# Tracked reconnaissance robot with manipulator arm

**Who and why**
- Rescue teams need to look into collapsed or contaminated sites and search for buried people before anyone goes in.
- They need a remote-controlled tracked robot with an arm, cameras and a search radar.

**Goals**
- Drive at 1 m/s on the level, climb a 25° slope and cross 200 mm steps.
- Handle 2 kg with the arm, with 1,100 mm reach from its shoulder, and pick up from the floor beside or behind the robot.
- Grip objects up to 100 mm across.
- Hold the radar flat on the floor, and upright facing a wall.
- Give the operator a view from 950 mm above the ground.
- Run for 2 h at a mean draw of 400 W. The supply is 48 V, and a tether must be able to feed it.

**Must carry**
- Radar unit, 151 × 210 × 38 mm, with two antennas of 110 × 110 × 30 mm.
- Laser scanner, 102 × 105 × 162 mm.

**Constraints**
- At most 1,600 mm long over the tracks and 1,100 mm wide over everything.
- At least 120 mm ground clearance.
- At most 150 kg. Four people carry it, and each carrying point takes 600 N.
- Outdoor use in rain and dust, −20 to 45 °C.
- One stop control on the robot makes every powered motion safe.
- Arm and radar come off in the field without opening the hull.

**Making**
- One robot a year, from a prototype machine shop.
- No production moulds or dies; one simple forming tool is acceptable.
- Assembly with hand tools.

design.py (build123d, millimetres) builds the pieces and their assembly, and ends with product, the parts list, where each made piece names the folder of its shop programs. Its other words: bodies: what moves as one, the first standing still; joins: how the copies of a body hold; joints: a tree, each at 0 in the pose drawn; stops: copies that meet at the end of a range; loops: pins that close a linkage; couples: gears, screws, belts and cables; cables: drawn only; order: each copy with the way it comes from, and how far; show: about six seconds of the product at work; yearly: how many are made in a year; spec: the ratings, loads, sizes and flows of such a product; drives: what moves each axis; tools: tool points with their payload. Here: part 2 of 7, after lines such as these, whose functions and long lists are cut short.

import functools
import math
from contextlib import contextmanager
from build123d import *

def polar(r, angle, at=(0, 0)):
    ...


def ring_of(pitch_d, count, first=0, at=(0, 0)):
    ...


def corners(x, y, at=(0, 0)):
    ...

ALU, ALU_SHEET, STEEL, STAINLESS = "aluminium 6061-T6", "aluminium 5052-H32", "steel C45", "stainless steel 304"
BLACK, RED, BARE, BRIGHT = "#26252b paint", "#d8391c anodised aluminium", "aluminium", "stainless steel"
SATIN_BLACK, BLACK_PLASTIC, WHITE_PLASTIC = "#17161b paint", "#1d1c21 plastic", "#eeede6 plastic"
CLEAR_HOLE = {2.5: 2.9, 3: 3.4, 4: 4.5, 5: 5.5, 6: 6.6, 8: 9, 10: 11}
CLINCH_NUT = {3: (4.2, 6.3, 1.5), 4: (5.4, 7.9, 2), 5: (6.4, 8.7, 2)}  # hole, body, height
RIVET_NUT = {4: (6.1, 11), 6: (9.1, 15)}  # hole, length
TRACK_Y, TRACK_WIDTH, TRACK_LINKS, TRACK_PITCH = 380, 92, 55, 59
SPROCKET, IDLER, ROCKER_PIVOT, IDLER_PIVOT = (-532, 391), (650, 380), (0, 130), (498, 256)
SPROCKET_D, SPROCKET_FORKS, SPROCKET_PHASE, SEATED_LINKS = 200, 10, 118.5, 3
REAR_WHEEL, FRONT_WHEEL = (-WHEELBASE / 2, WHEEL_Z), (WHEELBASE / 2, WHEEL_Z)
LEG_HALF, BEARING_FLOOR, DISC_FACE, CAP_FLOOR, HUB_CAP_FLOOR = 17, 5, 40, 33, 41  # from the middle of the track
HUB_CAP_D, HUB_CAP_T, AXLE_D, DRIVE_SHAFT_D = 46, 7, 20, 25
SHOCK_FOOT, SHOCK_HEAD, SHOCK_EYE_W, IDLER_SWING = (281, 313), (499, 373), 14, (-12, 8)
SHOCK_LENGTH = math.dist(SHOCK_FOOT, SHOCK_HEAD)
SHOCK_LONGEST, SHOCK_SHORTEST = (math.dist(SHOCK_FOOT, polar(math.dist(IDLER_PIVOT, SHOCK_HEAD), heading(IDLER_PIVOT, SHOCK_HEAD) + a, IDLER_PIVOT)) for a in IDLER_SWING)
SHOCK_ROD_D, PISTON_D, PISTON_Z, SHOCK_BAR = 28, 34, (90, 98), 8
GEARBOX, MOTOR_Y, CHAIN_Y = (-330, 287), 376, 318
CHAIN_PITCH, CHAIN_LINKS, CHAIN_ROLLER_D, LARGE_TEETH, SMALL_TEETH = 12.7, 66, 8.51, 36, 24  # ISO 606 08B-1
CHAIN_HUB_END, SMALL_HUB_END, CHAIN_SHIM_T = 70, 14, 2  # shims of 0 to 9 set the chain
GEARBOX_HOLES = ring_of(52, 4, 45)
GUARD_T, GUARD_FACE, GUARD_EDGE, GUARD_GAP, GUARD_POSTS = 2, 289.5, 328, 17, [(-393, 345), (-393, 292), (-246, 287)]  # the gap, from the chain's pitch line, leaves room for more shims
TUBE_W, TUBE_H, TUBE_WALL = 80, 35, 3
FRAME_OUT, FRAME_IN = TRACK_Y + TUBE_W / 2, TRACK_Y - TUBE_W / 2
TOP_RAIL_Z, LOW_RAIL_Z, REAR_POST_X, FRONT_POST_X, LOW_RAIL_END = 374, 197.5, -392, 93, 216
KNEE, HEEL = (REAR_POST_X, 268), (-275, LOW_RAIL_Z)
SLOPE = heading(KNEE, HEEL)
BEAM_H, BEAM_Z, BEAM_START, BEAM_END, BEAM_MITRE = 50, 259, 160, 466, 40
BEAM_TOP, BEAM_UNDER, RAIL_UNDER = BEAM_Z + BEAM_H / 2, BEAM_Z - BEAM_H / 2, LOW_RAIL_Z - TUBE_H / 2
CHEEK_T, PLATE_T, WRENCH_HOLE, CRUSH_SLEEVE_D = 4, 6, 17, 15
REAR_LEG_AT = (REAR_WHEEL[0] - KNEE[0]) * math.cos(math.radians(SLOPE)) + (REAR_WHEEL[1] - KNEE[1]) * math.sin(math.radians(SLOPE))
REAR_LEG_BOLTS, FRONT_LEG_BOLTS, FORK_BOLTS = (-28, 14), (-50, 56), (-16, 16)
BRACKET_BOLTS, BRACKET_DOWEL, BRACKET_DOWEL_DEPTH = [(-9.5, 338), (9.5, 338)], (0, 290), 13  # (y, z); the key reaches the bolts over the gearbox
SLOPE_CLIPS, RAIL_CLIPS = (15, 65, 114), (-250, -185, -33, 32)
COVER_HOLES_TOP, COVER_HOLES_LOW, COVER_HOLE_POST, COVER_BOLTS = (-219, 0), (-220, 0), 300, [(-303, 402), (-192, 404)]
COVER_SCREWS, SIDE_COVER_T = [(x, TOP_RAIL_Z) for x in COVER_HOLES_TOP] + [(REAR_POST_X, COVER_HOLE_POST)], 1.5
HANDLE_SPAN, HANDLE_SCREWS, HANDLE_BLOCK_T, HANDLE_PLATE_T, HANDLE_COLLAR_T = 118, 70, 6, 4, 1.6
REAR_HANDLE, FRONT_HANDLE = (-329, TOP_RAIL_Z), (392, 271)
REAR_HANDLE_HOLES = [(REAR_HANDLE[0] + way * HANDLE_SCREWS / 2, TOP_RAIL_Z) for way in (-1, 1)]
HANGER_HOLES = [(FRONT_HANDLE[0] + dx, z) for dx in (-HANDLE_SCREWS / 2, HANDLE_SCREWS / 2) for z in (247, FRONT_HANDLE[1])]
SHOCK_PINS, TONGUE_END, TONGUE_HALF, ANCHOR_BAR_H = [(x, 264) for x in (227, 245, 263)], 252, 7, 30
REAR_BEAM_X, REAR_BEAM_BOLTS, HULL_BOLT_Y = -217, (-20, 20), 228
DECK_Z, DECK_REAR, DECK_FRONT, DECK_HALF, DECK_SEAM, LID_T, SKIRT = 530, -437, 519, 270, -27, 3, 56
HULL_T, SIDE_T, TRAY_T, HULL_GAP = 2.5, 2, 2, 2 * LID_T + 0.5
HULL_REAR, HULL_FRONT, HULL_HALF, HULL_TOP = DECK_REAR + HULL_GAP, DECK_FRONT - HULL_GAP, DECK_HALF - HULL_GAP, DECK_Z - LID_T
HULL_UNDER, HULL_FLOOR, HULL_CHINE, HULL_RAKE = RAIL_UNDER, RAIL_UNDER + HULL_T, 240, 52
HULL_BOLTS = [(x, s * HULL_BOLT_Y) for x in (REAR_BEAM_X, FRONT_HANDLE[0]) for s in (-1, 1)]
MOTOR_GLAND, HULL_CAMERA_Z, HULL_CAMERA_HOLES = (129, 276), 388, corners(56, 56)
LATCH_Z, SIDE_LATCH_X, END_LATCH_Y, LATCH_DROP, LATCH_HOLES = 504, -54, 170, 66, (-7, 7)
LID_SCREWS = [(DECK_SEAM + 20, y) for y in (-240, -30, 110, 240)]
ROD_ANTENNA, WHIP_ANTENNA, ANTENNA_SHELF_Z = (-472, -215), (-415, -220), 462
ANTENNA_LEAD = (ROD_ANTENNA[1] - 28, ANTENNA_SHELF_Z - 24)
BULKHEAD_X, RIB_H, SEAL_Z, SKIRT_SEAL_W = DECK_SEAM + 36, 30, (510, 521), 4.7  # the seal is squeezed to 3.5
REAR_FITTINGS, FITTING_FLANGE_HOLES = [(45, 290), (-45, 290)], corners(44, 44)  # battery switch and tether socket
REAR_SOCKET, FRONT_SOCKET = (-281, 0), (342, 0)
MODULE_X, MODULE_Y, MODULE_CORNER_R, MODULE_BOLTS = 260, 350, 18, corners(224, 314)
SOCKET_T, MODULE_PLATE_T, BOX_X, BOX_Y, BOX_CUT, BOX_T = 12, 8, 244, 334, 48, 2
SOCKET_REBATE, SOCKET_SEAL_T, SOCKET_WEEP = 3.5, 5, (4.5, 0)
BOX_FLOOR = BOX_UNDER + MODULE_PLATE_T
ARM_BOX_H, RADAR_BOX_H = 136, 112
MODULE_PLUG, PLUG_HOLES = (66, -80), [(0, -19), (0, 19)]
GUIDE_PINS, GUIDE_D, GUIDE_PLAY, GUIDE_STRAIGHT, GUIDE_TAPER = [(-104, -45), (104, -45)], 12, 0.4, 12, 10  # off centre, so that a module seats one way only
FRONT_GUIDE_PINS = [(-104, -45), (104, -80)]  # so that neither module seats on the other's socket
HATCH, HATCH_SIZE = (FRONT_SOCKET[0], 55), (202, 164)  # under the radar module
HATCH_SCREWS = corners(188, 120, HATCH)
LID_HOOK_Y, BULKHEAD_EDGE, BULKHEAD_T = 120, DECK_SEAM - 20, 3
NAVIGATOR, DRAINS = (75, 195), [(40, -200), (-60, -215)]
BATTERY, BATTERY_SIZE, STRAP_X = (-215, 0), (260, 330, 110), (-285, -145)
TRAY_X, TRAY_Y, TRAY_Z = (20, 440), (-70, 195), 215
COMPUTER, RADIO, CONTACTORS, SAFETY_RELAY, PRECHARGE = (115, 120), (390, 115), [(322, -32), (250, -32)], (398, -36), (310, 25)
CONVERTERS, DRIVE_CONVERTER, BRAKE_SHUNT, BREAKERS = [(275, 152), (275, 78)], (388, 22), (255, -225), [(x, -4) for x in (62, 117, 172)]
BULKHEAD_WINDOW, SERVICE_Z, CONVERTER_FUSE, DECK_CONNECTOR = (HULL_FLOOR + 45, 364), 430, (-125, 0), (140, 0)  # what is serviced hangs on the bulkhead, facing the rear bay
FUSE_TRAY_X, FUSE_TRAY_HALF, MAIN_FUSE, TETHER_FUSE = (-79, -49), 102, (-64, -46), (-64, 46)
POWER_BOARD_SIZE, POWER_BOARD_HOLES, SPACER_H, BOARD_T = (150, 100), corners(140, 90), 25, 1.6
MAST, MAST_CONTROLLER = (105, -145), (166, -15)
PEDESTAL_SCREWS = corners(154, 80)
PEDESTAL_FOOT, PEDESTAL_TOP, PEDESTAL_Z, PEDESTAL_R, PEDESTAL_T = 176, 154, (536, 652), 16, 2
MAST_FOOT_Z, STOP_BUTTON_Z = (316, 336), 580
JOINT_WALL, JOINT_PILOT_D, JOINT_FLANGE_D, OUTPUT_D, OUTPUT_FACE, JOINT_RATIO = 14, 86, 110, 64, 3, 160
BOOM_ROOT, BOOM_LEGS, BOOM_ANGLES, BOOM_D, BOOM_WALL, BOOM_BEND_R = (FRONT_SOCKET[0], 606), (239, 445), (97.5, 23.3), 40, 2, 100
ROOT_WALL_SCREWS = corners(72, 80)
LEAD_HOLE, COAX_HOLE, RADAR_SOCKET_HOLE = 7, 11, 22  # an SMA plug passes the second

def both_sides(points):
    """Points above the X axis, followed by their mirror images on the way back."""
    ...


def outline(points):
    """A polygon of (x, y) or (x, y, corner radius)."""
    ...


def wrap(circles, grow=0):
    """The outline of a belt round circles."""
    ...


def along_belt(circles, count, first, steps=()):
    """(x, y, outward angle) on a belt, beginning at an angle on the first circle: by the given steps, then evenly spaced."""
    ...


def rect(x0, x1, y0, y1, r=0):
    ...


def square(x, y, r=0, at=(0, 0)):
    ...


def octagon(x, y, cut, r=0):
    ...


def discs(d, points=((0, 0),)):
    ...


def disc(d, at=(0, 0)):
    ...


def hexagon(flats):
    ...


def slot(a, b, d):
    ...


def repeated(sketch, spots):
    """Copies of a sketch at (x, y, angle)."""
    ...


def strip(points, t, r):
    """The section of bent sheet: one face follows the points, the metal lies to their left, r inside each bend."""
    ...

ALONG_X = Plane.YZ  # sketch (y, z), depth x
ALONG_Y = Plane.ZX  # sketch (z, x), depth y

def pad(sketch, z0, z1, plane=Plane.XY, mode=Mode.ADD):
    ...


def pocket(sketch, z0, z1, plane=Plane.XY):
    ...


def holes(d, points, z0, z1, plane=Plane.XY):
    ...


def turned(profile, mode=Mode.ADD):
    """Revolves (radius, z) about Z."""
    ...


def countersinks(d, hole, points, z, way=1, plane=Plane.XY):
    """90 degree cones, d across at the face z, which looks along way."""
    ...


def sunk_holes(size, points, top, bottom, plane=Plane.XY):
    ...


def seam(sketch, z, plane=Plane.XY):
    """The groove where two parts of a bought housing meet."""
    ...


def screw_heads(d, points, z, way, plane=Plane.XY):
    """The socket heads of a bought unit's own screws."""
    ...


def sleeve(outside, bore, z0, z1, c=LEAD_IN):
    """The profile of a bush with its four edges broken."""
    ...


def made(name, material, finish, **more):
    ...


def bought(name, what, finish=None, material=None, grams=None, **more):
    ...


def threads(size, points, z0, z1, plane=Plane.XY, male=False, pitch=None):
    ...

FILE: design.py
@made("Shock bracket", ALU, BLACK)
def make_shock_bracket():
    with BuildPart() as p:
        pad(outline([(201, BEAM_TOP), (293, BEAM_TOP), (293, 326, 11), (272, 326, 10), (250, 291, 12), (201, 291, 3)]), -LEG_HALF, LEG_HALF)
        pad(rect(247, 279, TONGUE_END, BEAM_TOP), 0.2 - TONGUE_HALF, TONGUE_HALF - 0.2)  # tongue in the beam's slot
        holes(8.1, [SHOCK_FOOT, SHOCK_PINS[-1]], -LEG_HALF, LEG_HALF)
        pocket(rect(240, 300, 298, 330), -SHOCK_EYE_W / 2 - 0.2, SHOCK_EYE_W / 2 + 0.2)
    return p.part


ANCHOR_BAR_W = TUBE_W / 2 - TUBE_WALL - TONGUE_HALF


@made("Anchor bar", ALU, BLACK)
def make_anchor_bar():
    """Fills the beam beside the shock bracket's tongue, so that the bolt works in shear."""
    with BuildPart() as p:
        pad(rect(SHOCK_PINS[0][0] - 11, SHOCK_PINS[-1][0] + 11, BEAM_TOP - TUBE_WALL - ANCHOR_BAR_H, BEAM_TOP - TUBE_WALL), -ANCHOR_BAR_W / 2, ANCHOR_BAR_W / 2)
        holes(CLEAR_HOLE[8], SHOCK_PINS, -ANCHOR_BAR_W, ANCHOR_BAR_W)
    return p.part


SHOCK = f"bicycle air spring shock absorber, 250 long, with travel spacers for a stroke of 40, 8 mm pins, charged to {SHOCK_BAR} bar"  # it holds the track at about 825 N, taut in reverse too


@bought("Air shock body", SHOCK, SATIN_BLACK, ALU, 210)
def make_air_shock_body():
    guide, bore = SHOCK_ROD_D / 2 + 0.1, PISTON_D / 2 + 0.1
    floor, lip = PISTON_Z[0] + SHOCK_SHORTEST - SHOCK_LENGTH, PISTON_Z[1] + SHOCK_LONGEST - SHOCK_LENGTH
    with BuildPart() as p:
        turned([(0, 19), (13, 19), (17, 24), (17, 40), (24, 44), (24, 78), (22.5, 80), (22.5, 116), (19, 122), (19, 132), (guide, 132), (guide, lip), (bore, lip), (bore, floor), (0, floor)])
        pad(outline([(-11, -11, 11), (11, -11, 11), (11, 20), (-11, 20)]), -SHOCK_EYE_W / 2, SHOCK_EYE_W / 2, ALONG_X)
        holes(8.1, [(0, 0)], -SHOCK_EYE_W, SHOCK_EYE_W, ALONG_X)
        pad(discs(9, [(26, 0), (37, 0)]), 10, 32, ALONG_Y)  # rebound dial and air valve
    return p.part


@bought("Air shock rod", SHOCK, "#8d8778 anodised aluminium", ALU, 90)
def make_air_shock_rod():
    (z0, z1), r = PISTON_Z, SHOCK_ROD_D / 2
    with BuildPart() as p:
        turned([(0, z0), (PISTON_D / 2, z0), (PISTON_D / 2, z1), (r, z1), (r, SHOCK_LENGTH - 25), (10, SHOCK_LENGTH - 21), (0, SHOCK_LENGTH - 21)])
        pad(outline([(-11, SHOCK_LENGTH - 22), (11, SHOCK_LENGTH - 22), (11, SHOCK_LENGTH + 11, 11), (-11, SHOCK_LENGTH + 11, 11)]), -SHOCK_EYE_W / 2, SHOCK_EYE_W / 2, ALONG_X)
        holes(8.1, [(0, SHOCK_LENGTH)], -SHOCK_EYE_W, SHOCK_EYE_W, ALONG_X)
    return p.part


# ---------------------------------------------------------------- track drive; Z is the gearbox's output, X runs forward
TRACK_DRIVE = "brushless servo gearmotor 48 V 615 W 4500 rpm, 86 mm flange, with encoder, brake and a controller that draws 25 A at most, on a right-angle planetary gearbox 25:1; 76 N m peak at its output"
GEARBOX_FACE = MOTOR_Y - FRAME_IN
CHAIN_PLANE = MOTOR_Y - CHAIN_Y
STUB_END = CHAIN_PLANE + SMALL_HUB_END - 1


@bought("Track motor", TRACK_DRIVE, SATIN_BLACK, ALU, 3900)
def make_track_motor():
    with BuildPart() as p:
        pad(square(86, 86, 6), 121, 161, ALONG_X)
        pad(octagon(80, 80, 9), 161, 264, ALONG_X)
        pad(square(58, 58, 4), 264, 331, ALONG_X)  # holding brake
        pad(rect(-50, 50, -27, 27, 3), 161, 276, ALONG_X)  # controller and heat sink
        pocket(rect(-51, -40, -28, 28), 161, 276, ALONG_X)
        seam(square(86, 86, 6), 133, ALONG_X)
        seam(square(58, 58, 4), 318, ALONG_X)
        screw_heads(7, corners(44, 44), 331, 1, ALONG_X)
    return p.part


@bought("Track gearbox", TRACK_DRIVE, SATIN_BLACK, ALU, 1700, threads=threads(5, GEARBOX_HOLES, GEARBOX_FACE, GEARBOX_FACE - 12))
def make_track_gearbox():
    with BuildPart() as p:
        pad(outline([(-30, -30, 29), (30, -30), (30, 30), (-30, 30, 29)]), -30, GEARBOX_FACE)
        pad(square(64, 64, 4), 18, 28, ALONG_X)
        pad(square(54, 54, 6), 28, 70, ALONG_X)
        pad(square(60, 60, 8), 70, 121, ALONG_X)
        seam(square(60, 60, 8), 98, ALONG_X)
        pad(disc(40), GEARBOX_FACE, GEARBOX_FACE + 4)
        pocket(disc(20.1), 0, GEARBOX_FACE + 4)
        holes(5, GEARBOX_HOLES, GEARBOX_FACE - 12, GEARBOX_FACE)
    return p.part


@bought("Gearbox output", TRACK_DRIVE, "steel", STEEL, 200, threads=threads(10, [(0, 0)], STUB_END, STUB_END - 24))
def make_gearbox_output():
    with BuildPart() as p:
        pad(disc(20), 0.1, STUB_END)
        pad(disc(26), GEARBOX_FACE + 4.2, GEARBOX_FACE + 14)
        pad(rect(0, 12.5, -3, 3), GEARBOX_FACE + 15, STUB_END - 1)  # its key, 6 x 6
        pocket(disc(10), STUB_END - 24, STUB_END)
    return p.part


def pitch_radius(teeth):
    return CHAIN_PITCH / 2 / math.sin(math.pi / teeth)


CHAIN_LOOP = [(*SPROCKET, pitch_radius(LARGE_TEETH)), (*GEARBOX, pitch_radius(SMALL_TEETH))]
CHAIN_ROLLERS = along_belt(CHAIN_LOOP, CHAIN_LINKS, SPROCKET_PHASE + 4 * 360 / LARGE_TEETH)
SMALL_WHEEL_PHASE = CHAIN_ROLLERS[CHAIN_LINKS // 2][2]


def chain_wheel(teeth, bore, key, key_top, z0, z1):
    r, roller = pitch_radius(teeth), CHAIN_ROLLER_D / 2 + 0.15
    with BuildPart() as p:
        pad(disc(2 * r + 6), -3.6, 3.6)
        pocket(repeated(wrap([(r + 0.1, 0, roller), (r + 4, 0, roller + 1.9)]), [(0, 0, 360 * k / teeth) for k in range(teeth)]), -4, 4)
        if teeth == LARGE_TEETH:
            holes(26, ring_of(88, 6), -4, 4)
        pad(disc(HUB_CAP_D), z0, z1)
        pocket(disc(bore) + rect(0, key_top, -key / 2, key / 2), z0, z1)
    return p.part


@bought("Large chain wheel", "chain sprocket 08B-1, 36 teeth, bore 25 with keyway", "zinc steel", STEEL)
def make_large_chain_wheel():
    return chain_wheel(LARGE_TEETH, DRIVE_SHAFT_D, 8, 15.8, HUB_CAP_FLOOR - TRACK_Y + CHAIN_Y, CHAIN_HUB_END - TRACK_Y + CHAIN_Y)


@bought("Small chain wheel", "chain sprocket 08B-1, 24 teeth, bore 20 with keyway", "zinc steel", STEEL)
def make_small_chain_wheel():
    return chain_wheel(SMALL_TEETH, 20, 6, 12.8, GEARBOX_FACE + 14 - CHAIN_PLANE, SMALL_HUB_END)


@bought("Drive chain", "roller chain 08B-1, 12.7 pitch, 66 links", "blackened steel", STEEL, 590)
def make_drive_chain():
    link = wrap(CHAIN_LOOP, 4) - wrap(CHAIN_LOOP, -4) + discs(11.8, CHAIN_ROLLERS)
    with BuildPart() as p:
        pad(discs(CHAIN_ROLLER_D, CHAIN_ROLLERS), -3.9, 3.9)
        for way in (1, -1):
            pad(link, way * 3.9, way * 7)
    return p.part


@made("Chain guard", ALU_SHEET, BLACK)
def make_chain_guard():
    """Keeps fingers out of the chain on the frame's inner side; an ear takes its third screw."""
    with BuildPart() as p:
        pad(wrap(CHAIN_LOOP, GUARD_GAP + GUARD_T) + wrap([(*GEARBOX, 40), (*GUARD_POSTS[-1], 10)]), -GUARD_T / 2, GUARD_T / 2)
        holes(CLEAR_HOLE[5], GUARD_POSTS, -GUARD_T, GUARD_T)
    return p.part


@made("Guard rim", ALU_SHEET, BLACK)
def make_guard_rim():
    half = (GUARD_EDGE - GUARD_FACE - GUARD_T) / 2
    with BuildPart() as p:
        pad(wrap(CHAIN_LOOP, GUARD_GAP + GUARD_T) - wrap(CHAIN_LOOP, GUARD_GAP), -half, half)
    return p.part


@made("Guard post", ALU, BLACK)
def make_guard_post():
    with BuildPart() as p:
        turned(sleeve(12, CLEAR_HOLE[5], 0, FRAME_IN - PLATE_T - GUARD_FACE - GUARD_T))
    return p.part


# ---------------------------------------------------------------- track frame; each tube lies along X, Z across the track
def tube(length, start=0, end=0, high=TUBE_H):
    """Box tube from x = 0; the mitres are in degrees."""
    a, b, h = math.tan(math.radians(start)) * high / 2, math.tan(math.radians(end)) * high / 2, high / 2
    pad(outline([(-a, -h), (length - b, -h), (length + b, h), (a, h)]), -TUBE_W / 2, TUBE_W / 2)
    pocket(square(high - 2 * TUBE_WALL, TUBE_W - 2 * TUBE_WALL), -high, length + high, ALONG_X)


def side_holes(d, points):
    holes(d, points, -TUBE_W / 2, TUBE_W / 2)


def leg_holes(xs, high=TUBE_H, across=(0,)):
    """An M10 hole in the lower wall under a hole for the key."""
    spots = [(y, x) for x in xs for y in across]
    holes(CLEAR_HOLE[10], spots, -high, 0, ALONG_Y)
    holes(WRENCH_HOLE, spots, 0, high, ALONG_Y)


def sleeved_holes(spots, way=1):
    """An M8 hole in one wall; the other, which looks along way, takes a crush sleeve."""
    holes(CLEAR_HOLE[8], spots, 0, -way * TUBE_H, ALONG_Y)
    holes(CRUSH_SLEEVE_D + 0.25, spots, 0, way * TUBE_H, ALONG_Y)


@made("Crush sleeve", ALU, BLACK)
def make_crush_sleeve():
    with BuildPart() as p:
        pad(disc(CRUSH_SLEEVE_D) - disc(CLEAR_HOLE[8]), TUBE_WALL - TUBE_H, 0)
    return p.part


KNEE_MITRE, HEEL_MITRE = (90 + SLOPE) / 2, -SLOPE / 2


@made("Top rail", ALU, BLACK)
def make_top_rail():
    with BuildPart() as p:
        tube(FRONT_POST_X - REAR_POST_X, -45, 45)
        side_holes(RIVET_NUT[6][0], [(x - REAR_POST_X, 0) for x, _ in REAR_HANDLE_HOLES])
        side_holes(RIVET_NUT[4][0], [(x - REAR_POST_X, 0) for x in COVER_HOLES_TOP])
    return p.part


@made("Front post", ALU, BLACK)
def make_front_post():
    with BuildPart() as p:
        tube(TOP_RAIL_Z - LOW_RAIL_Z - TUBE_H / 2, -45)
    return p.part


@made("Rear post", ALU, BLACK)
def make_rear_post():
    with BuildPart() as p:
        tube(TOP_RAIL_Z - KNEE[1], 45, -KNEE_MITRE)
        leg_holes([TOP_RAIL_Z - BRACKET_BOLTS[0][1]], across=[y for y, _ in BRACKET_BOLTS])
        holes(CLEAR_HOLE[10], [(0, TOP_RAIL_Z - BRACKET_DOWEL[1])], -TUBE_H, 0, ALONG_Y)
        side_holes(RIVET_NUT[4][0], [(TOP_RAIL_Z - COVER_HOLE_POST, 0)])
    return p.part


@made("Slope rail", ALU, BLACK)
def make_slope_rail():
    with BuildPart() as p:
        tube(math.dist(KNEE, HEEL), KNEE_MITRE, -HEEL_MITRE)
        leg_holes([REAR_LEG_AT + x for x in REAR_LEG_BOLTS])
        side_holes(RIVET_NUT[4][0], [(x, 0) for x in SLOPE_CLIPS])
    return p.part


@made("Low rail", ALU, BLACK)
def make_low_rail():
    with BuildPart() as p:
        tube(LOW_RAIL_END - HEEL[0], HEEL_MITRE)
        leg_holes([ROCKER_PIVOT[0] + x - HEEL[0] for x in FORK_BOLTS])
        side_holes(RIVET_NUT[4][0], [(x - HEEL[0], 0) for x in RAIL_CLIPS])
        side_holes(6, [(x - HEEL[0], 0) for x in COVER_HOLES_LOW])
        sleeved_holes([(0, REAR_BEAM_X + x - HEEL[0]) for x in REAR_BEAM_BOLTS], -1)
    return p.part


@made("Front beam", ALU, BLACK)
def make_front_beam():
    def local(points):
        return [(x - BEAM_START, z - BEAM_Z) for x, z in points]
    with BuildPart() as p:
        tube(BEAM_END - BEAM_START, BEAM_MITRE, 0, BEAM_H)
        leg_holes([FRONT_WHEEL[0] + FRONT_LEG_BOLTS[0] - BEAM_START], BEAM_H)
        holes(CLEAR_HOLE[10], [(0, FRONT_WHEEL[0] + FRONT_LEG_BOLTS[1] - BEAM_START)], -BEAM_H, BEAM_H, ALONG_Y)
        side_holes(RIVET_NUT[6][0], local(HANGER_HOLES[:2]))
        side_holes(CLEAR_HOLE[6], local(HANGER_HOLES[2:]))
        side_holes(CLEAR_HOLE[8], local(SHOCK_PINS))
        pocket(square(2 * TONGUE_HALF + 0.5, 82, 4, (0, SHOCK_PINS[1][0] - BEAM_START)), 0, BEAM_H, ALONG_Y)
    return p.part


@made("Frame cheek", ALU, BLACK)
def make_frame_cheek():
    with BuildPart() as p:
        pad(outline([(122, 194, 4), (246, 194, 4), (286, BEAM_UNDER + 3, 6), (BEAM_END - 4, BEAM_UNDER + 3, 3), (BEAM_END - 4, BEAM_TOP - 3, 3), (179, BEAM_TOP - 3, 6), (122, 216, 6)]), -CHEEK_T / 2, CHEEK_T / 2)
        holes(CLEAR_HOLE[8], SHOCK_PINS, -CHEEK_T, CHEEK_T)
        holes(CLEAR_HOLE[6], HANGER_HOLES, -CHEEK_T, CHEEK_T)
        holes(6, [(214, 243)], -CHEEK_T, CHEEK_T)
    return p.part


@made("Cover post", ALU, BLACK)
def make_cover_post():
    with BuildPart() as p:
        pad(outline([(440, BEAM_TOP), (BEAM_END - 2, BEAM_TOP), (BEAM_END - 2, 298, 3), (486, 304, 3), (447, 414, 3), (405, 414, 3), (440, 304, 3)]), -5, 5)
        holes(6, [(438, 374)], -5, 5)
    return p.part


@made("Gearbox plate", ALU, BLACK)
def make_gearbox_plate():
    humps = [(-170, 398, 4), (-178, 416, 6), (-206, 416, 6), (-218, 404, 6), (-282, 404, 6), (-290, 413, 6), (-354, 413, 6), (-364, 404, 6)]
    with BuildPart() as p:
        pad(outline([(-402, 266, 6), (-284, 194, 6), (-222, 194, 6), (-222, 364, 6), (-170, 364, 6), *humps, (-402, 404, 6)]), -PLATE_T / 2, PLATE_T / 2)
        holes(40.3, [GEARBOX], -PLATE_T, PLATE_T)
        holes(CLEAR_HOLE[5], [(GEARBOX[0] + x, GEARBOX[1] + z) for x, z in GEARBOX_HOLES], -PLATE_T, PLATE_T)
        holes(6, COVER_BOLTS, -PLATE_T, PLATE_T)
        holes(5, GUARD_POSTS, -PLATE_T, PLATE_T)
    return p.part


@made("Side cover", ALU_SHEET, BLACK)
def make_side_cover():
    """Closes the frame's outer side; its upper edge steps down under the rear handle's block."""
    with BuildPart() as p:
        pad(outline([(-407, 260, 4), (-279, 183, 4), (108, 183, 4), (108, 388, 4), (-251, 388, 4), (-251, 358), (-407, 358, 4)]), -SIDE_COVER_T / 2, SIDE_COVER_T / 2)
        holes(CLEAR_HOLE[4], [polar(x, SLOPE, KNEE) for x in SLOPE_CLIPS] + [(x, LOW_RAIL_Z) for x in RAIL_CLIPS] + COVER_SCREWS, -SIDE_COVER_T, SIDE_COVER_T)
    return p.part


@made("Cover clip", ALU, RED)
def make_cover_clip():
    with BuildPart() as p:
        pad(outline(both_sides([(17, 4, 3), (0, 9, 24), (-17, 4, 3)])), 0, 4)
        holes(CLEAR_HOLE[4], [(0, 0)], 0, 4)
    return p.part


HANDLE_HOLES = [(-HANDLE_SCREWS / 2, 0), (HANDLE_SCREWS / 2, 0)]
HANDLE_FEET = [(-HANDLE_SPAN / 2, 0), (HANDLE_SPAN / 2, 0)]
HANDLE_ROD, HANDLE_OUT, HANDLE_DROP, HANDLE_BEND = 10, 36, 40, 10
HANDLE_HOLE_DEPTH = 14
HANDLE_PATH = [(s * HANDLE_SPAN / 2, y, z) for s in (-1, 1) for y, z in [(0, 0), (0, HANDLE_OUT), (-HANDLE_DROP, HANDLE_OUT)][::-s]]


@made("Handle block", ALU, RED)
def make_handle_block():
    with BuildPart() as p:
        pad(square(148, 30, 3), 0, HANDLE_BLOCK_T)
        holes(CLEAR_HOLE[6], HANDLE_HOLES, 0, HANDLE_BLOCK_T)
    return p.part


@made("Handle plate", ALU, BLACK)
def make_handle_plate():
    with BuildPart() as p:
        pad(outline([(-71, -50, 12), (71, -50, 12), (71, 10, 6), (-71, 10, 6)]), 0, HANDLE_PLATE_T)
        holes(CLEAR_HOLE[6], HANDLE_HOLES, 0, HANDLE_PLATE_T)
        sunk_holes(5, HANDLE_FEET, 0, HANDLE_PLATE_T)
    return p.part


def bent_path(points, r):
    """Straights and arcs of radius r through points in space."""
    with BuildLine() as line:
        FilletPolyline(*points, radius=r)
    return line.wire()


@bought("Handle collar", "ISO 7093 washer 6.4 x 18 x 1.6, stainless", BRIGHT, STAINLESS)
def make_handle_collar():
    with BuildPart() as p:
        pad(disc(18) - disc(6.4), 0, HANDLE_COLLAR_T)
    return p.part


@made("Carry handle", STAINLESS, BRIGHT)
def make_carry_handle():
    with BuildPart() as p:
        sweep(disc(HANDLE_ROD, HANDLE_FEET[0]), bent_path(HANDLE_PATH, HANDLE_BEND))
        holes(5, HANDLE_FEET, 0, HANDLE_HOLE_DEPTH)
    return p.part


HANGER_Y = FRAME_IN - CHEEK_T - PLATE_T
CROSS_BEAM_Z, REAR_BEAM_HALF = RAIL_UNDER - TUBE_H / 2, FRAME_OUT - 8
HULL_SEATS = [(0, s * HULL_BOLT_Y) for s in (-1, 1)]
REAR_BEAM_HOLES = HULL_SEATS + [(x, s * TRACK_Y) for s in (-1, 1) for x in REAR_BEAM_BOLTS]


@made("Rear cross beam", ALU, BLACK)
def make_rear_cross_beam():
    with BuildPart() as p:
        tube(2 * REAR_BEAM_HALF)
        sleeved_holes([(x, y + REAR_BEAM_HALF) for x, y in REAR_BEAM_HOLES])
    return p.part


@made("Front cross beam", ALU, BLACK)
def make_front_cross_beam():
    with BuildPart() as p:
        tube(2 * HANGER_Y)
        sleeved_holes([(x, y + HANGER_Y) for x, y in HULL_SEATS])
    return p.part


@made("Beam hanger", ALU, BLACK)
def make_beam_hanger():
    with BuildPart() as p:
        pad(rect(FRONT_HANDLE[0] - 48, FRONT_HANDLE[0] + 48, RAIL_UNDER - TUBE_H - 6, BEAM_TOP, 6), -PLATE_T / 2, PLATE_T / 2)
        holes(CLEAR_HOLE[6], HANGER_HOLES, -PLATE_T, PLATE_T)
    return p.part


@bought("Tube plug", "ribbed tube plug 80 x 35", BLACK_PLASTIC, "HDPE")
def make_tube_plug():
    with BuildPart() as p:
        pad(square(TUBE_W, TUBE_H, 2), 0, 4)
        pad(square(TUBE_W - 2 * TUBE_WALL, TUBE_H - 2 * TUBE_WALL), -12, 0)
        pocket(square(TUBE_W - 14, TUBE_H - 14), -12, 0)
    return p.part


# ================================================================ hull
def shifted(points, by):
    return [(x + by[0], y + by[1]) for x, y in points]


HULL_SECTION = [(HULL_REAR, HULL_TOP), (HULL_REAR, HULL_CHINE), (HULL_REAR + HULL_RAKE, HULL_UNDER), (HULL_FRONT - HULL_RAKE, HULL_UNDER), (HULL_FRONT, HULL_CHINE), (HULL_FRONT, HULL_TOP)]
HULL_INSIDE = HULL_HALF - SIDE_T
BOSS_D, BOSS_H = 20, 12

STRAP_FOOT, STRAP_H, BATTERY_PAD_T = BATTERY_SIZE[1] / 2 + 22, BATTERY_SIZE[2] + 4 - BOSS_H, 5  # the pad is squeezed by a fifth
STRAP_SCREWS = [(x, s * STRAP_FOOT) for x in STRAP_X for s in (-1, 1)]


def latch_holes(at, z):
    return [(at + x, z) for x in LATCH_HOLES]


@made("Hull tub", ALU_SHEET, BLACK)
def make_hull_tub():
    with BuildPart() as p:
        pad(strip(HULL_SECTION, HULL_T, 4), -HULL_INSIDE, HULL_INSIDE, Plane.XZ)
        holes(CLEAR_HOLE[8], HULL_BOLTS + DRAINS, HULL_UNDER, HULL_FLOOR)
        holes(CLINCH_NUT[4][0], SHUNT_SCREWS, HULL_UNDER, HULL_FLOOR)
        holes(46, [(0, HULL_CAMERA_Z)], DECK_REAR, DECK_FRONT, ALONG_X)
        holes(CLINCH_NUT[4][0], shifted(HULL_CAMERA_HOLES, (0, HULL_CAMERA_Z)) + [q for s in (-1, 1) for q in latch_holes(s * END_LATCH_Y, LATCH_Z - LATCH_DROP)], DECK_REAR, DECK_FRONT, ALONG_X)
        holes(LEAD_HOLE, [ANTENNA_LEAD], DECK_REAR, 0, ALONG_X)
        holes(37, REAR_FITTINGS, DECK_REAR, 0, ALONG_X)
        holes(CLINCH_NUT[4][0], [q for at in REAR_FITTINGS for q in shifted(FITTING_FLANGE_HOLES, at)], DECK_REAR, 0, ALONG_X)
    return p.part


@made("Hull side", ALU_SHEET, BLACK)
def make_hull_side():
    with BuildPart() as p:
        pad(outline([(*q, 6.5 * (q[1] < HULL_TOP)) for q in HULL_SECTION]), -SIDE_T / 2, SIDE_T / 2)
        holes(16.3, [MOTOR_GLAND], -HULL_T, HULL_T)
        holes(CLINCH_NUT[4][0], latch_holes(SIDE_LATCH_X, LATCH_Z - LATCH_DROP), -HULL_T, HULL_T)
    return p.part


@made("Hull strap", ALU_SHEET, BLACK)
def make_hull_strap():
    with BuildPart() as p:
        pad(rect(DECK_SEAM - 9, DECK_SEAM + 9, HULL_UNDER + 6, DECK_Z - SKIRT - 2, 2), -HULL_T / 2, HULL_T / 2)
    return p.part


@made("End panel", ALU_SHEET, BLACK)
def make_end_panel():
    with BuildPart() as p:
        pad(square(140, 156, 26), 0, HULL_T)
    return p.part


@made("Bulkhead", ALU_SHEET, BLACK)
def make_bulkhead():
    with BuildPart() as p:
        pad(strip([(BULKHEAD_X, HULL_FLOOR), (BULKHEAD_X, HULL_TOP), (BULKHEAD_EDGE, HULL_TOP)], BULKHEAD_T, 4), -HULL_INSIDE, HULL_INSIDE, Plane.XZ)
        pocket(rect(-215, 215, *BULKHEAD_WINDOW, 30), BULKHEAD_X - 5, BULKHEAD_X + 5, ALONG_X)
        for d, points in ((3, POWER_BOARD_HOLES), (4, SERVICE_SCREWS)):
            holes(CLINCH_NUT[d][0], [(-u, SERVICE_Z + v) for u, v in points], BULKHEAD_X - BULKHEAD_T, BULKHEAD_X, ALONG_X)
        holes(CLINCH_NUT[5][0], LID_SCREWS, HULL_TOP - BULKHEAD_T, HULL_TOP)
    return p.part


@made("Antenna bracket", ALU_SHEET, BLACK)
def make_antenna_bracket():
    x, y = ROD_ANTENNA
    with BuildPart() as p:
        pad(strip([(HULL_REAR, ANTENNA_SHELF_Z - 36), (HULL_REAR, ANTENNA_SHELF_Z), (x - 16, ANTENNA_SHELF_Z)], 3, 4), -y - 16, -y + 16, Plane.XZ)
        holes(CLEAR_HOLE[8], [ROD_ANTENNA], ANTENNA_SHELF_Z - 3, ANTENNA_SHELF_Z)
    return p.part


def deck_lid(seam, end):
    """A pan with a skirt at both sides and at one end."""
    way, low, bend = math.copysign(1, end - seam), DECK_Z - SKIRT, 2 * LID_T
    pad(strip([(DECK_HALF, low), (DECK_HALF, DECK_Z), (-DECK_HALF, DECK_Z), (-DECK_HALF, low)], LID_T, LID_T), seam, end - way * bend, ALONG_X)
    pad(strip([(end, low), (end, DECK_Z), (end - way * 40, DECK_Z)][::int(way)], LID_T, LID_T), bend - DECK_HALF, DECK_HALF - bend, Plane.XZ)
    for s in (-1, 1):
        pad(rect(low, DECK_Z - bend - 1, end - way * bend, end), s * DECK_HALF, s * (DECK_HALF - LID_T), ALONG_Y)
    holes(CLINCH_NUT[4][0], [q for s in (-1, 1) for q in latch_holes(s * END_LATCH_Y, LATCH_Z)], end, end - way * LID_T, ALONG_X)


@made("Lid corner", ALU_SHEET, BLACK)
def make_lid_corner():
    """Welded in, it shuts the slit and the relief that bending leaves at a lid's corner."""
    bend = 2 * LID_T
    with BuildPart() as p:
        pad(outline([(0, -SKIRT), (0, 0, bend - 0.5), (-bend, 0), (-bend, -bend - 1), (-LID_T, -bend - 1), (-LID_T, -SKIRT)]), -LID_T / 2, LID_T / 2)
    return p.part


@made("Lid hook", ALU, BLACK)
def make_lid_hook():
    """Reaches under the bulkhead's flange, so that the unlatched rear lid can't tip backwards."""
    x, z = BULKHEAD_EDGE, HULL_TOP - BULKHEAD_T - 1
    with BuildPart() as p:
        pad(outline([(x - 40, HULL_TOP), (x - 20, z - 9, 6), (x + 11, z - 9, 3), (x + 11, z - 2), (x + 7, z), (x - 1.5, z), (x - 1.5, HULL_TOP)]), -3, 3)
    return p.part


def socket_holes(socket):
    plug = shifted([MODULE_PLUG], socket)[0]
    holes(22, [plug], HULL_TOP, DECK_Z)
    holes(CLINCH_NUT[4][0], shifted(PLUG_HOLES, plug), HULL_TOP, DECK_Z)


@made("Rear deck lid", ALU_SHEET, BLACK)
def make_rear_deck_lid():
    with BuildPart() as p:
        deck_lid(DECK_SEAM - 2, DECK_REAR)
        socket_holes(REAR_SOCKET)
        holes(CLINCH_NUT[4][0], [(z, x) for x, z in latch_holes(SIDE_LATCH_X, LATCH_Z)], -DECK_HALF, DECK_HALF, ALONG_Y)
        holes(CLEAR_HOLE[8], [WHIP_ANTENNA], HULL_TOP, DECK_Z)
    return p.part


CONTROLLER_HOLES = [(-20, 0), (20, 0)]


@made("Front deck lid", ALU_SHEET, BLACK)
def make_front_deck_lid():
    with BuildPart() as p:
        deck_lid(DECK_SEAM + 2, DECK_FRONT)
        socket_holes(FRONT_SOCKET)
        pocket(square(130, 130, 8, MAST), HULL_TOP, DECK_Z)
        holes(CLEAR_HOLE[5], LID_SCREWS + shifted(PEDESTAL_SCREWS, MAST) + shifted(CONTROLLER_HOLES, MAST_CONTROLLER), HULL_TOP, DECK_Z)
        holes(18, [MAST_CONTROLLER], HULL_TOP, DECK_Z)
        holes(16.3, [NAVIGATOR], HULL_TOP, DECK_Z)
        pocket(square(HATCH_SIZE[0] - 30, HATCH_SIZE[1] - 20, 12, HATCH), HULL_TOP, DECK_Z)
        holes(CLINCH_NUT[4][0], HATCH_SCREWS, HULL_TOP, DECK_Z)
    return p.part


@made("Service hatch", ALU_SHEET, BLACK)
def make_service_hatch():
    """Gives a hand the way to the plugs of radio and converters while the front lid stays on; all fuses lie under the latched rear lid."""
    with BuildPart() as p:
        pad(square(*HATCH_SIZE, 18, HATCH), DECK_Z, DECK_Z + 2)
        holes(CLEAR_HOLE[4], HATCH_SCREWS, DECK_Z, DECK_Z + 2)
    return p.part


@made("Deck rib", ALU, BLACK)
def make_deck_rib():
    y = HULL_INSIDE - 4
    with BuildPart() as p:
        pad(outline([(-y, 0), (-y, -12), (40 - y, -RIB_H), (y - 40, -RIB_H), (y, -12), (y, 0)]), -2, 2, ALONG_X)
    return p.part


def skirt_seal(seam, end):
    x, y, inward = end - math.copysign(LID_T, end - seam), DECK_HALF - LID_T, math.copysign(SKIRT_SEAL_W, seam - end)
    with BuildPart() as p:
        pad(outline(both_sides([(x, y), (seam, y), (seam, y - SKIRT_SEAL_W), (x + inward, y - SKIRT_SEAL_W)])), *SEAL_Z)
    return p.part


@made("Rear deck seal", "foam", "black rubber")
def make_rear_deck_seal():
    return skirt_seal(DECK_SEAM, DECK_REAR)


@made("Front deck seal", "foam", "black rubber")
def make_front_deck_seal():
    return skirt_seal(DECK_SEAM, DECK_FRONT)


@made("Seam seal", "foam", "black rubber")
def make_seam_seal():  # the two lids squeeze it to 4
    with BuildPart() as p:
        pad(square(6, 2 * (DECK_HALF - 2 * LID_T), at=(DECK_SEAM, 0)), HULL_TOP, DECK_Z)
    return p.part


def socket_outline(inset):
    return octagon(MODULE_X - 2 * inset, MODULE_Y - 2 * inset, 48 - inset * (2 - math.sqrt(2)), 22 - inset)


@made("Socket seal", "foam", "black rubber")
def make_socket_seal():  # the module squeezes it into its rebate
    with BuildPart() as p:
        pad(socket_outline(6.5) - socket_outline(14), 0, SOCKET_SEAL_T)
    return p.part


def module_plate(t):
    pad(square(MODULE_X, MODULE_Y, MODULE_CORNER_R), 0, t)


def deck_socket(pins):
    with BuildPart() as p:
        module_plate(SOCKET_T)
        pocket(socket_outline(14), 0, SOCKET_T)
        for x, y in pins:
            root, tip = math.copysign(MODULE_X / 2 - 14, x), x - math.copysign(11, x)
            pad(outline([(1.02 * root, y - 18), (root, y - 18), (root, y - 12, 5), (tip, y - 12, 11), (tip, y + 12, 11), (root, y + 12, 5), (root, y + 18), (1.02 * root, y + 18)]), 0, SOCKET_T)
        pocket(socket_outline(6), SOCKET_T - SOCKET_REBATE, SOCKET_T)
        holes(8, MODULE_BOLTS, 0, SOCKET_T)
        holes(6, pins, 0, SOCKET_T)
        holes(3, [SOCKET_WEEP], MODULE_Y / 2 - 14, MODULE_Y / 2, ALONG_Y)  # drains and vents the module's box
    return p.part


@made("Deck socket", ALU, BLACK)
def make_deck_socket():
    return deck_socket(GUIDE_PINS)


@made("Front deck socket", ALU, BLACK)
def make_front_deck_socket():
    return deck_socket(FRONT_GUIDE_PINS)


@bought("Guide pin", "tapered locating pin 12 with hexagon socket and M6 stud, with thread lock", BRIGHT, STAINLESS, threads=threads(6, [(0, 0)], 0, -8, male=True))
def make_guide_pin():
    """It centres the module before plug and socket meet."""
    r, straight = GUIDE_D / 2, SOCKET_REBATE + GUIDE_STRAIGHT
    with BuildPart() as p:
        turned([(0, -8), (3, -8), (3, 0), (r, 0), (r, straight), (2.2, straight + GUIDE_TAPER), (0, straight + GUIDE_TAPER)])
        pocket(hexagon(3), straight + GUIDE_TAPER - 4, straight + GUIDE_TAPER)
    return p.part


@bought("Toggle latch", "stainless toggle latch with keeper, 80 long", BRIGHT, STAINLESS, 55)
def make_toggle_latch():  # lever, hook and keeper are one solid, drawn shut
    with BuildPart() as p:
        pad(rect(-14, 14, -8, 9, 2), 0, 2)
        pad(rect(-10, 10, -58, -7, 2), 1, 8)
        pad(rect(-10, 10, -58, -34), -HULL_GAP, 2)
        pad(rect(-14, 14, -LATCH_DROP - 8, -50, 2), -HULL_GAP, 2 - HULL_GAP)
        holes(CLEAR_HOLE[4], latch_holes(0, 0) + latch_holes(0, -LATCH_DROP), -HULL_GAP, 2)
    return p.part


@bought("Hull camera", "fixed Ethernet camera 12 V, IP67, flange mount", SATIN_BLACK, ALU, 180)
def make_hull_camera():
    with BuildPart() as p:
        pad(square(70, 70, 6), 0, 4)
        turned([(0, -45), (22, -45), (22, 0), (25, 0), (25, 12), (19, 12), (17, 8), (0, 10)])
        holes(CLEAR_HOLE[4], HULL_CAMERA_HOLES, 0, 4)
    return p.part


@bought("Rod antenna", "radio rod antenna 2.4 GHz, M8 stud", BLACK_PLASTIC, "ABS", 70, threads=threads(8, [(0, 0)], 0, -15, male=True))
def make_rod_antenna():
    with BuildPart() as p:
        turned([(0, -15), (4, -15), (4, 0), (10, 0), (10, 24), (7, 28), (6, 236), (3, 241), (0, 241)])
    return p.part


@bought("Whip antenna", "video link whip antenna, M8 stud", BLACK_PLASTIC, "ABS", 40, threads=threads(8, [(0, 0)], 0, -15, male=True))
def make_whip_antenna():
    with BuildPart() as p:
        turned([(0, -15), (4, -15), (4, 0), (14, 0), (14, 12), (6, 15), (6, 52), (5, 56), (3.5, 157), (0, 159)])
    return p.part


@bought("Module socket", "sealed blind-mate module connector, socket with an insert that floats 1 mm, 16 poles, 48 V 20 A", BLACK_PLASTIC, "PA6-GF30", 40)
def make_module_socket():
    top = BOX_FLOOR - DECK_Z - 0.5
    with BuildPart() as p:
        pad(slot(*PLUG_HOLES, 14) + disc(28), 0, 3)
        pad(disc(20), -12, top)
        pocket(disc(16.2), SOCKET_T, top)
        countersinks(18.6, 16.2, [(0, 0)], top)
        holes(CLEAR_HOLE[4], PLUG_HOLES, 0, 3)
    return p.part


@bought("Module plug", "sealed blind-mate module connector, plug, 16 poles, 48 V 20 A", BLACK_PLASTIC, "PA6-GF30", 30)
def make_module_plug():
    """Its tip lies inside the module's base, clear of the floor, or of the blocks that the arm module needs under its base."""
    tip = 0.5 - MODULE_PLATE_T
    with BuildPart() as p:
        pad(slot(*PLUG_HOLES, 14) + disc(28), 0, 3)
        turned([(0, tip), (7.3, tip), (8, tip + 0.7), (8, 14), (0, 14)])
        holes(CLEAR_HOLE[4], PLUG_HOLES, 0, 3)
    return p.part


@bought("Drain valve", "duckbill drain valve for a 9 mm hole", "black rubber", "rubber EPDM")
def make_drain_valve():
    with BuildPart() as p:
        turned([(2.5, -HULL_T), (4, -HULL_T), (4.65, 0.8 - HULL_T), (4.65, 0), (7, 0), (7, 1.5), (4, 2), (2, 12), (0.5, 12), (2.5, 2)])
    return p.part


# ---------------------------------------------------------------- supply and control
@bought("Battery", "lithium-ion battery 48 V 26 Ah with BMS protection for 80 A and thermistor", "#2b4f8a plastic", "ABS", 8600)
def make_battery():
    x, y, h = BATTERY_SIZE
    with BuildPart() as p:
        pad(square(x, y, 10), 0, h)
        fillet(p.edges().group_by(Axis.Z)[-1], 4)
        pad(square(24, 50, 3, (x / 2 - 22, 0)), h, h + 14)
    return p.part


@bought("Battery switch", "two-pole battery isolator switch 48 V 100 A, IP67, flange mount", BLACK_PLASTIC, "PBT-GF30", 190)
def make_battery_switch():
    with BuildPart() as p:
        pad(square(56, 56, 5), 0, 4)
        turned([(0, -48), (18, -48), (18, 0), (16, 0), (16, 10), (0, 10)])
        pad(square(8, 30, 3), 10, 20)
        holes(CLEAR_HOLE[4], FITTING_FLANGE_HOLES, 0, 4)
    return p.part


@bought("Tether socket", "sealed socket 58 V 30 A with Ethernet, for charger and tether, with cap", BLACK_PLASTIC, "PA6-GF30", 90)
def make_tether_socket():
    with BuildPart() as p:
        pad(square(56, 56, 5), 0, 4)
        turned([(0, -30), (18, -30), (18, 16), (16, 18), (0, 18)])
        holes(CLEAR_HOLE[4], FITTING_FLANGE_HOLES, 0, 4)
    return p.part


@bought("Sealing washer", "bonded sealing washer M8", BRIGHT, STAINLESS)
def make_sealing_washer():
    with BuildPart() as p:
        pad(disc(14) - disc(8.1), 0, 1.5)
    return p.part


@made("Strap boss", ALU, BLACK)
def make_strap_boss():
    with BuildPart() as p:
        pad(disc(BOSS_D), 0, BOSS_H)
        pocket(disc(6), 0, BOSS_H)
    return p.part


@made("Battery strap", ALU_SHEET, BARE)
def make_battery_strap():
    y, h, toe = BATTERY_SIZE[1] / 2 + 0.5, STRAP_H, STRAP_FOOT + 12
    with BuildPart() as p:
        pad(strip([(-toe, 0), (-y, 0), (-y, h), (y, h), (y, 0), (toe, 0)], 2, 3), -15, 15, ALONG_X)
        holes(CLEAR_HOLE[6], [(0, -STRAP_FOOT), (0, STRAP_FOOT)], 0, 2)
    return p.part


@made("Battery pad", "rubber NBR", "black rubber")
def make_battery_pad():
    with BuildPart() as p:
        pad(square(30, BATTERY_SIZE[1] - 20, 3), 0, BATTERY_PAD_T)
    return p.part


def unit_holes(x, y):
    """Two holes in the mounting flanges of a box x by y."""
    return [(-x / 2 - 6, 0), (x / 2 + 6, 0)]


def flanged_box(x, y, h, fins=0):
    pad(square(x + 24, min(y, 40), 3), 0, 2)
    pad(square(x, y, 3), 0, h)
    if fins:
        pocket(repeated(square(x + 2, y / fins / 2), [(0, (k + 0.5) * y / fins - y / 2, 0) for k in range(fins)]), h - 8, h)
    holes(CLEAR_HOLE[4], unit_holes(x, y), 0, 2)


COMPUTER_SIZE, CONVERTER_SIZE, CONTACTOR_SIZE, FUSE_SIZE, RADIO_SIZE = (150, 125), (80, 60), (44, 44), (64, 20), (66, 120)
SMALL_FUSE_SIZE, SHUNT_SIZE, DRIVE_CONVERTER_SIZE, SAFETY_RELAY_SIZE, PRECHARGE_SIZE = (36, 20), (160, 60), (70, 50), (50, 44), (26, 24)
BREAKER_SIZE, BREAKER_H, DECK_CONNECTOR_SIZE, DECK_PLUG_Z = (26, 80), 40, (44, 36), (26, 72)
TRAY_UNITS = [(COMPUTER, COMPUTER_SIZE), *((at, CONVERTER_SIZE) for at in CONVERTERS), *((at, CONTACTOR_SIZE) for at in CONTACTORS), (RADIO, RADIO_SIZE),
              (DRIVE_CONVERTER, DRIVE_CONVERTER_SIZE), (SAFETY_RELAY, SAFETY_RELAY_SIZE), (PRECHARGE, PRECHARGE_SIZE), *((at, BREAKER_SIZE) for at in BREAKERS)]
TRAY_SCREWS = [q for at, size in TRAY_UNITS for q in shifted(unit_holes(*size), at)]
FUSE_SCREWS = [(x, y + along) for x, y in (MAIN_FUSE, TETHER_FUSE) for along, _ in unit_holes(*FUSE_SIZE)]
SERVICE_SCREWS = shifted(unit_holes(*SMALL_FUSE_SIZE), CONVERTER_FUSE) + shifted(unit_holes(*DECK_CONNECTOR_SIZE), DECK_CONNECTOR)
SHUNT_SCREWS = shifted(unit_holes(*SHUNT_SIZE), BRAKE_SHUNT)


@bought("Computer", "fanless computer 24 V 45 W with CAN, RS-232 and Ethernet", SATIN_BLACK, ALU, 1300)
def make_computer():
    with BuildPart() as p:
        flanged_box(*COMPUTER_SIZE, 58, 12)
    return p.part


@bought("Converter 24 V", "DC-DC converter 48 V to 24 V 15 A, short-circuit proof", BARE, ALU, 300)
def make_converter_24():
    with BuildPart() as p:
        flanged_box(*CONVERTER_SIZE, 32, 7)
    return p.part


@bought("Converter 12 V", "DC-DC converter 48 V to 12 V 8 A, short-circuit proof", BARE, ALU, 240)
def make_converter_12():
    with BuildPart() as p:
        flanged_box(*CONVERTER_SIZE, 26, 7)
    return p.part


@bought("Drive converter", "DC-DC converter 48 V to 24 V 10 A, short-circuit proof", BARE, ALU, 200)
def make_drive_converter():
    with BuildPart() as p:
        flanged_box(*DRIVE_CONVERTER_SIZE, 26, 6)
    return p.part


@bought("Branch breaker", "four-channel electronic circuit breaker 10 to 30 V, 0.5 to 6 A a channel, current limiting, retries by itself", "grey plastic", "PA6", 70)
def make_branch_breaker():
    """It shuts a faulty branch off before the converter's rail sags."""
    with BuildPart() as p:
        flanged_box(*BREAKER_SIZE, BREAKER_H)
    return p.part


DECK_LEAD = "keyed rectangular connector with locking lever, 16 poles, 48 V 20 A"


@bought("Deck lead socket", DECK_LEAD, "grey paint", ALU, 70)
def make_deck_lead_socket():
    with BuildPart() as p:
        flanged_box(*DECK_CONNECTOR_SIZE, DECK_PLUG_Z[0])
    return p.part


@bought("Deck lead plug", DECK_LEAD, "grey paint", ALU, 60)
def make_deck_lead_plug():
    """Parts the rear lid's harness from the hull."""
    (x, y), (z0, z1) = DECK_CONNECTOR_SIZE, DECK_PLUG_Z
    with BuildPart() as p:
        pad(square(x - 4, y - 4, 3), z0, z1 - 10)
        pad(disc(20), z1 - 10, z1)
    return p.part


@bought("Contactor", "DC contactor 48 V 100 A with mirror contact, coil 24 V 4 W with suppressor", BLACK_PLASTIC, "PBT-GF30", 190)
def make_contactor():
    with BuildPart() as p:
        flanged_box(*CONTACTOR_SIZE, 52)
        pad(discs(6, [(0, -12), (0, 12)]), 52, 64)
    return p.part


@bought("Safety relay", "two-channel safety relay 24 V 2 W with feedback loop and one delayed output", "yellow plastic", "PA6", 140)
def make_safety_relay():
    with BuildPart() as p:
        flanged_box(*SAFETY_RELAY_SIZE, 52)
    return p.part


@bought("Precharge relay", "precharge relay 58 V 10 A with a 10 ohm 50 W resistor, coil 24 V 1 W", BLACK_PLASTIC, "PBT-GF30", 60)
def make_precharge_relay():
    with BuildPart() as p:
        flanged_box(*PRECHARGE_SIZE, 32)
    return p.part


def fuse_holder():
    with BuildPart() as p:
        flanged_box(*FUSE_SIZE, 24)
    return p.part


@bought("Main fuse", "fuse holder with MIDI fuse 58 V 80 A", BLACK_PLASTIC, "PBT-GF30", 50)
def make_main_fuse():
    return fuse_holder()


@bought("Tether fuse", "fuse holder with MIDI fuse 58 V 30 A", BLACK_PLASTIC, "PBT-GF30", 50)
def make_tether_fuse():
    return fuse_holder()


@bought("Converter fuse", "fuse holder with blade fuse 58 V 15 A", BLACK_PLASTIC, "PBT-GF30", 25)
def make_converter_fuse():
    with BuildPart() as p:
        flanged_box(*SMALL_FUSE_SIZE, 24)
    return p.part


@bought("Brake shunt", "shunt regulator 56 V with braking resistor of 2 ohm, 1500 W for 10 s, 600 W for 90 s, 200 W lasting on a metal wall, and thermal cut-out", BARE, ALU, 900)
def make_brake_shunt():
    """It takes the 1150 W of a hard stop when the battery can't. The hull's floor is its heat sink; on a long descent the controller slows down before it cuts out."""
    with BuildPart() as p:
        flanged_box(*SHUNT_SIZE, 40, 7)
    return p.part


@bought("Radio", "radio router 12 V 8 W with 8 Ethernet ports", "grey paint", ALU, 420)
def make_radio():
    with BuildPart() as p:
        flanged_box(*RADIO_SIZE, 34)
    return p.part


@bought("Navigation unit", "inertial unit with compass, GNSS receiver and antenna 12 V 2 W, in a sealed dome with M16 stud", BLACK_PLASTIC, "ASA", 120, threads=threads(16, [(0, 0)], 0, -12, male=True))
def make_navigation_unit():
    """It stands on the deck, under the open sky and away from the drives' currents."""
    with BuildPart() as p:
        turned([(0, -12), (8, -12), (8, 0), (38, 0), (36, 24, 12), (0, 24)])
    return p.part


def tray_section(y0, y1):
    return strip([(y1, HULL_FLOOR), (y1, TRAY_Z), (y0, TRAY_Z), (y0, HULL_FLOOR)], TRAY_T, 3)


@made("Electronics tray", ALU_SHEET, BLACK)
def make_electronics_tray():
    with BuildPart() as p:
        pad(tray_section(*TRAY_Y), *TRAY_X, ALONG_X)
        holes(CLINCH_NUT[4][0], TRAY_SCREWS, TRAY_Z - TRAY_T, TRAY_Z)
    return p.part


@made("Fuse tray", ALU_SHEET, BLACK)
def make_fuse_tray():
    with BuildPart() as p:
        pad(tray_section(-FUSE_TRAY_HALF, FUSE_TRAY_HALF), *FUSE_TRAY_X, ALONG_X)
        holes(CLINCH_NUT[4][0], FUSE_SCREWS, TRAY_Z - TRAY_T, TRAY_Z)
    return p.part


@bought("Board spacer", "hexagon spacer M3 x 25, male and female", "brass", "brass C360", threads=threads(3, [(0, 0)], 0, -5, male=True) + threads(3, [(0, 0)], SPACER_H, SPACER_H - 8))
def make_board_spacer():
    with BuildPart() as p:
        pad(hexagon(5.5), 0, SPACER_H)
        pad(disc(3), -5, 0)
        pocket(disc(3), SPACER_H - 8, SPACER_H)
    return p.part


@made("Power board", "FR4", "green")
def make_power_board():
    with BuildPart() as p:
        pad(square(*POWER_BOARD_SIZE, 3), 0, BOARD_T)
        holes(3.2, POWER_BOARD_HOLES, 0, BOARD_T)
    return p.part


# ---------------------------------------------------------------- module boxes
ROOT_PLATE_SCREWS = [(x, BOX_Y / 2 - BOX_T - 7) for x in (-48, 48)]


def module_base(pins):
    with BuildPart() as p:
        module_plate(MODULE_PLATE_T)
        holes(CLEAR_HOLE[8], MODULE_BOLTS, 0, MODULE_PLATE_T)
        holes(22, [MODULE_PLUG], 0, MODULE_PLATE_T)
        holes(GUIDE_D + GUIDE_PLAY, pins, 0, MODULE_PLATE_T)
        countersinks(GUIDE_D + 3, GUIDE_D + GUIDE_PLAY, pins, 0, -1)
        holes(4, shifted(PLUG_HOLES, MODULE_PLUG), 0, MODULE_PLATE_T)
        pocket(rect(-100, 100, -30, 125, 20), 0, MODULE_PLATE_T)
        pocket(rect(-100, 35, -125, -60, 20), 0, MODULE_PLATE_T)
        sunk_holes(6, ROOT_PLATE_SCREWS, 0, MODULE_PLATE_T)
    return p.part


@made("Module base", ALU, BLACK)
def make_module_base():
    return module_base(GUIDE_PINS)


@made("Radar module base", ALU, BLACK)
def make_radar_module_base():
    return module_base(FRONT_GUIDE_PINS)


@made("Latch tab", ALU_SHEET, BLACK)
def make_latch_tab():
    """Keeps the lever of a rear latch shut until the arm module is off the lid."""
    root, back, top = REAR_SOCKET[0] - MODULE_X / 2, DECK_REAR - 14, BOX_FLOOR - 2
    with BuildPart() as p:
        pad(strip([(root, top), (back, top), (back, LATCH_Z - 40)], 4, 4), -30, 30, Plane.XZ)
    return p.part


def box_wall(high):
    x, y = BOX_X / 2, BOX_Y / 2
    pad(strip([(x, 0), (x, y - BOX_CUT), (x - BOX_CUT, y), (BOX_CUT - x, y), (-x, y - BOX_CUT), (-x, 0)], BOX_T, 3), 0, high)


@made("Arm box wall", ALU_SHEET, BLACK)
def make_arm_box_wall():
    with BuildPart() as p:
        box_wall(ARM_BOX_H)
    return p.part


@made("Radar box wall", ALU_SHEET, BLACK)
def make_radar_box_wall():
    with BuildPart() as p:
        box_wall(RADAR_BOX_H)
        holes(OUTPUT_D + 2, [(BOOM_ROOT[1] - BOX_FLOOR, 0)], 0, BOX_Y, ALONG_Y)
        holes(CLEAR_HOLE[5], [(BOOM_ROOT[1] - BOX_FLOOR + z, x) for x, z in ROOT_WALL_SCREWS], 0, BOX_Y, ALONG_Y)
    return p.part


@made("Blanking plate", ALU_SHEET, BLACK)
def make_blanking_plate():
    with BuildPart() as p:
        pad(square(120, 100, 16), 0, BOX_T)
    return p.part


@made("Module flange", ALU, BLACK)
def make_module_flange():
    with BuildPart() as p:
        module_plate(MODULE_PLATE_T)
        pocket(octagon(BOX_X - 8, BOX_Y - 8, BOX_CUT - 2, 6), 0, MODULE_PLATE_T)
        holes(CLEAR_HOLE[8], MODULE_BOLTS, 0, MODULE_PLATE_T)
    return p.part


# ================================================================ mast
PEDESTAL_LEAN = math.degrees(math.atan((PEDESTAL_FOOT - PEDESTAL_TOP) / 2 / (PEDESTAL_Z[1] - PEDESTAL_Z[0])))
STOP_BUTTON_FACE = Plane(origin=(0, math.tan(math.radians(PEDESTAL_LEAN)) * (STOP_BUTTON_Z - PEDESTAL_Z[0]) - PEDESTAL_FOOT / 2, STOP_BUTTON_Z), x_dir=(1, 0, 0), z_dir=(0, *polar(1, 180 - PEDESTAL_LEAN)))


def tapered_block(inset):
    more, level = 8 * math.tan(math.radians(PEDESTAL_LEAN)), 2 * inset / math.cos(math.radians(PEDESTAL_LEAN))
    with BuildPart() as p:
        section = outline(both_sides([(PEDESTAL_Z[0] - 8, (PEDESTAL_FOOT - level) / 2 + more), (PEDESTAL_Z[1] + 8, (PEDESTAL_TOP - level) / 2 - more)]))
        pad(section, -PEDESTAL_FOOT, PEDESTAL_FOOT, ALONG_Y)
        pad(section, -PEDESTAL_FOOT, PEDESTAL_FOOT, ALONG_Y.rotated((0, 0, 90)), Mode.INTERSECT)
        fillet([e for e in p.edges() if e.bounding_box().size.Z > 1], PEDESTAL_R - inset)
    return p.part


def pedestal_half():
    add(tapered_block(0) - tapered_block(PEDESTAL_T))
    pad(rect(-PEDESTAL_FOOT, PEDESTAL_FOOT, -PEDESTAL_FOOT, 0), *PEDESTAL_Z, mode=Mode.INTERSECT)


@made("Pedestal left half", ALU_SHEET, BLACK)
def make_pedestal_left_half():
    with BuildPart() as p:
        pedestal_half()
    return p.part


@made("Pedestal right half", ALU_SHEET, BLACK)
def make_pedestal_right_half():
    with BuildPart() as p:
        pedestal_half()
        holes(22.3, [(0, 0)], -10, 10, STOP_BUTTON_FACE)
    return p.part
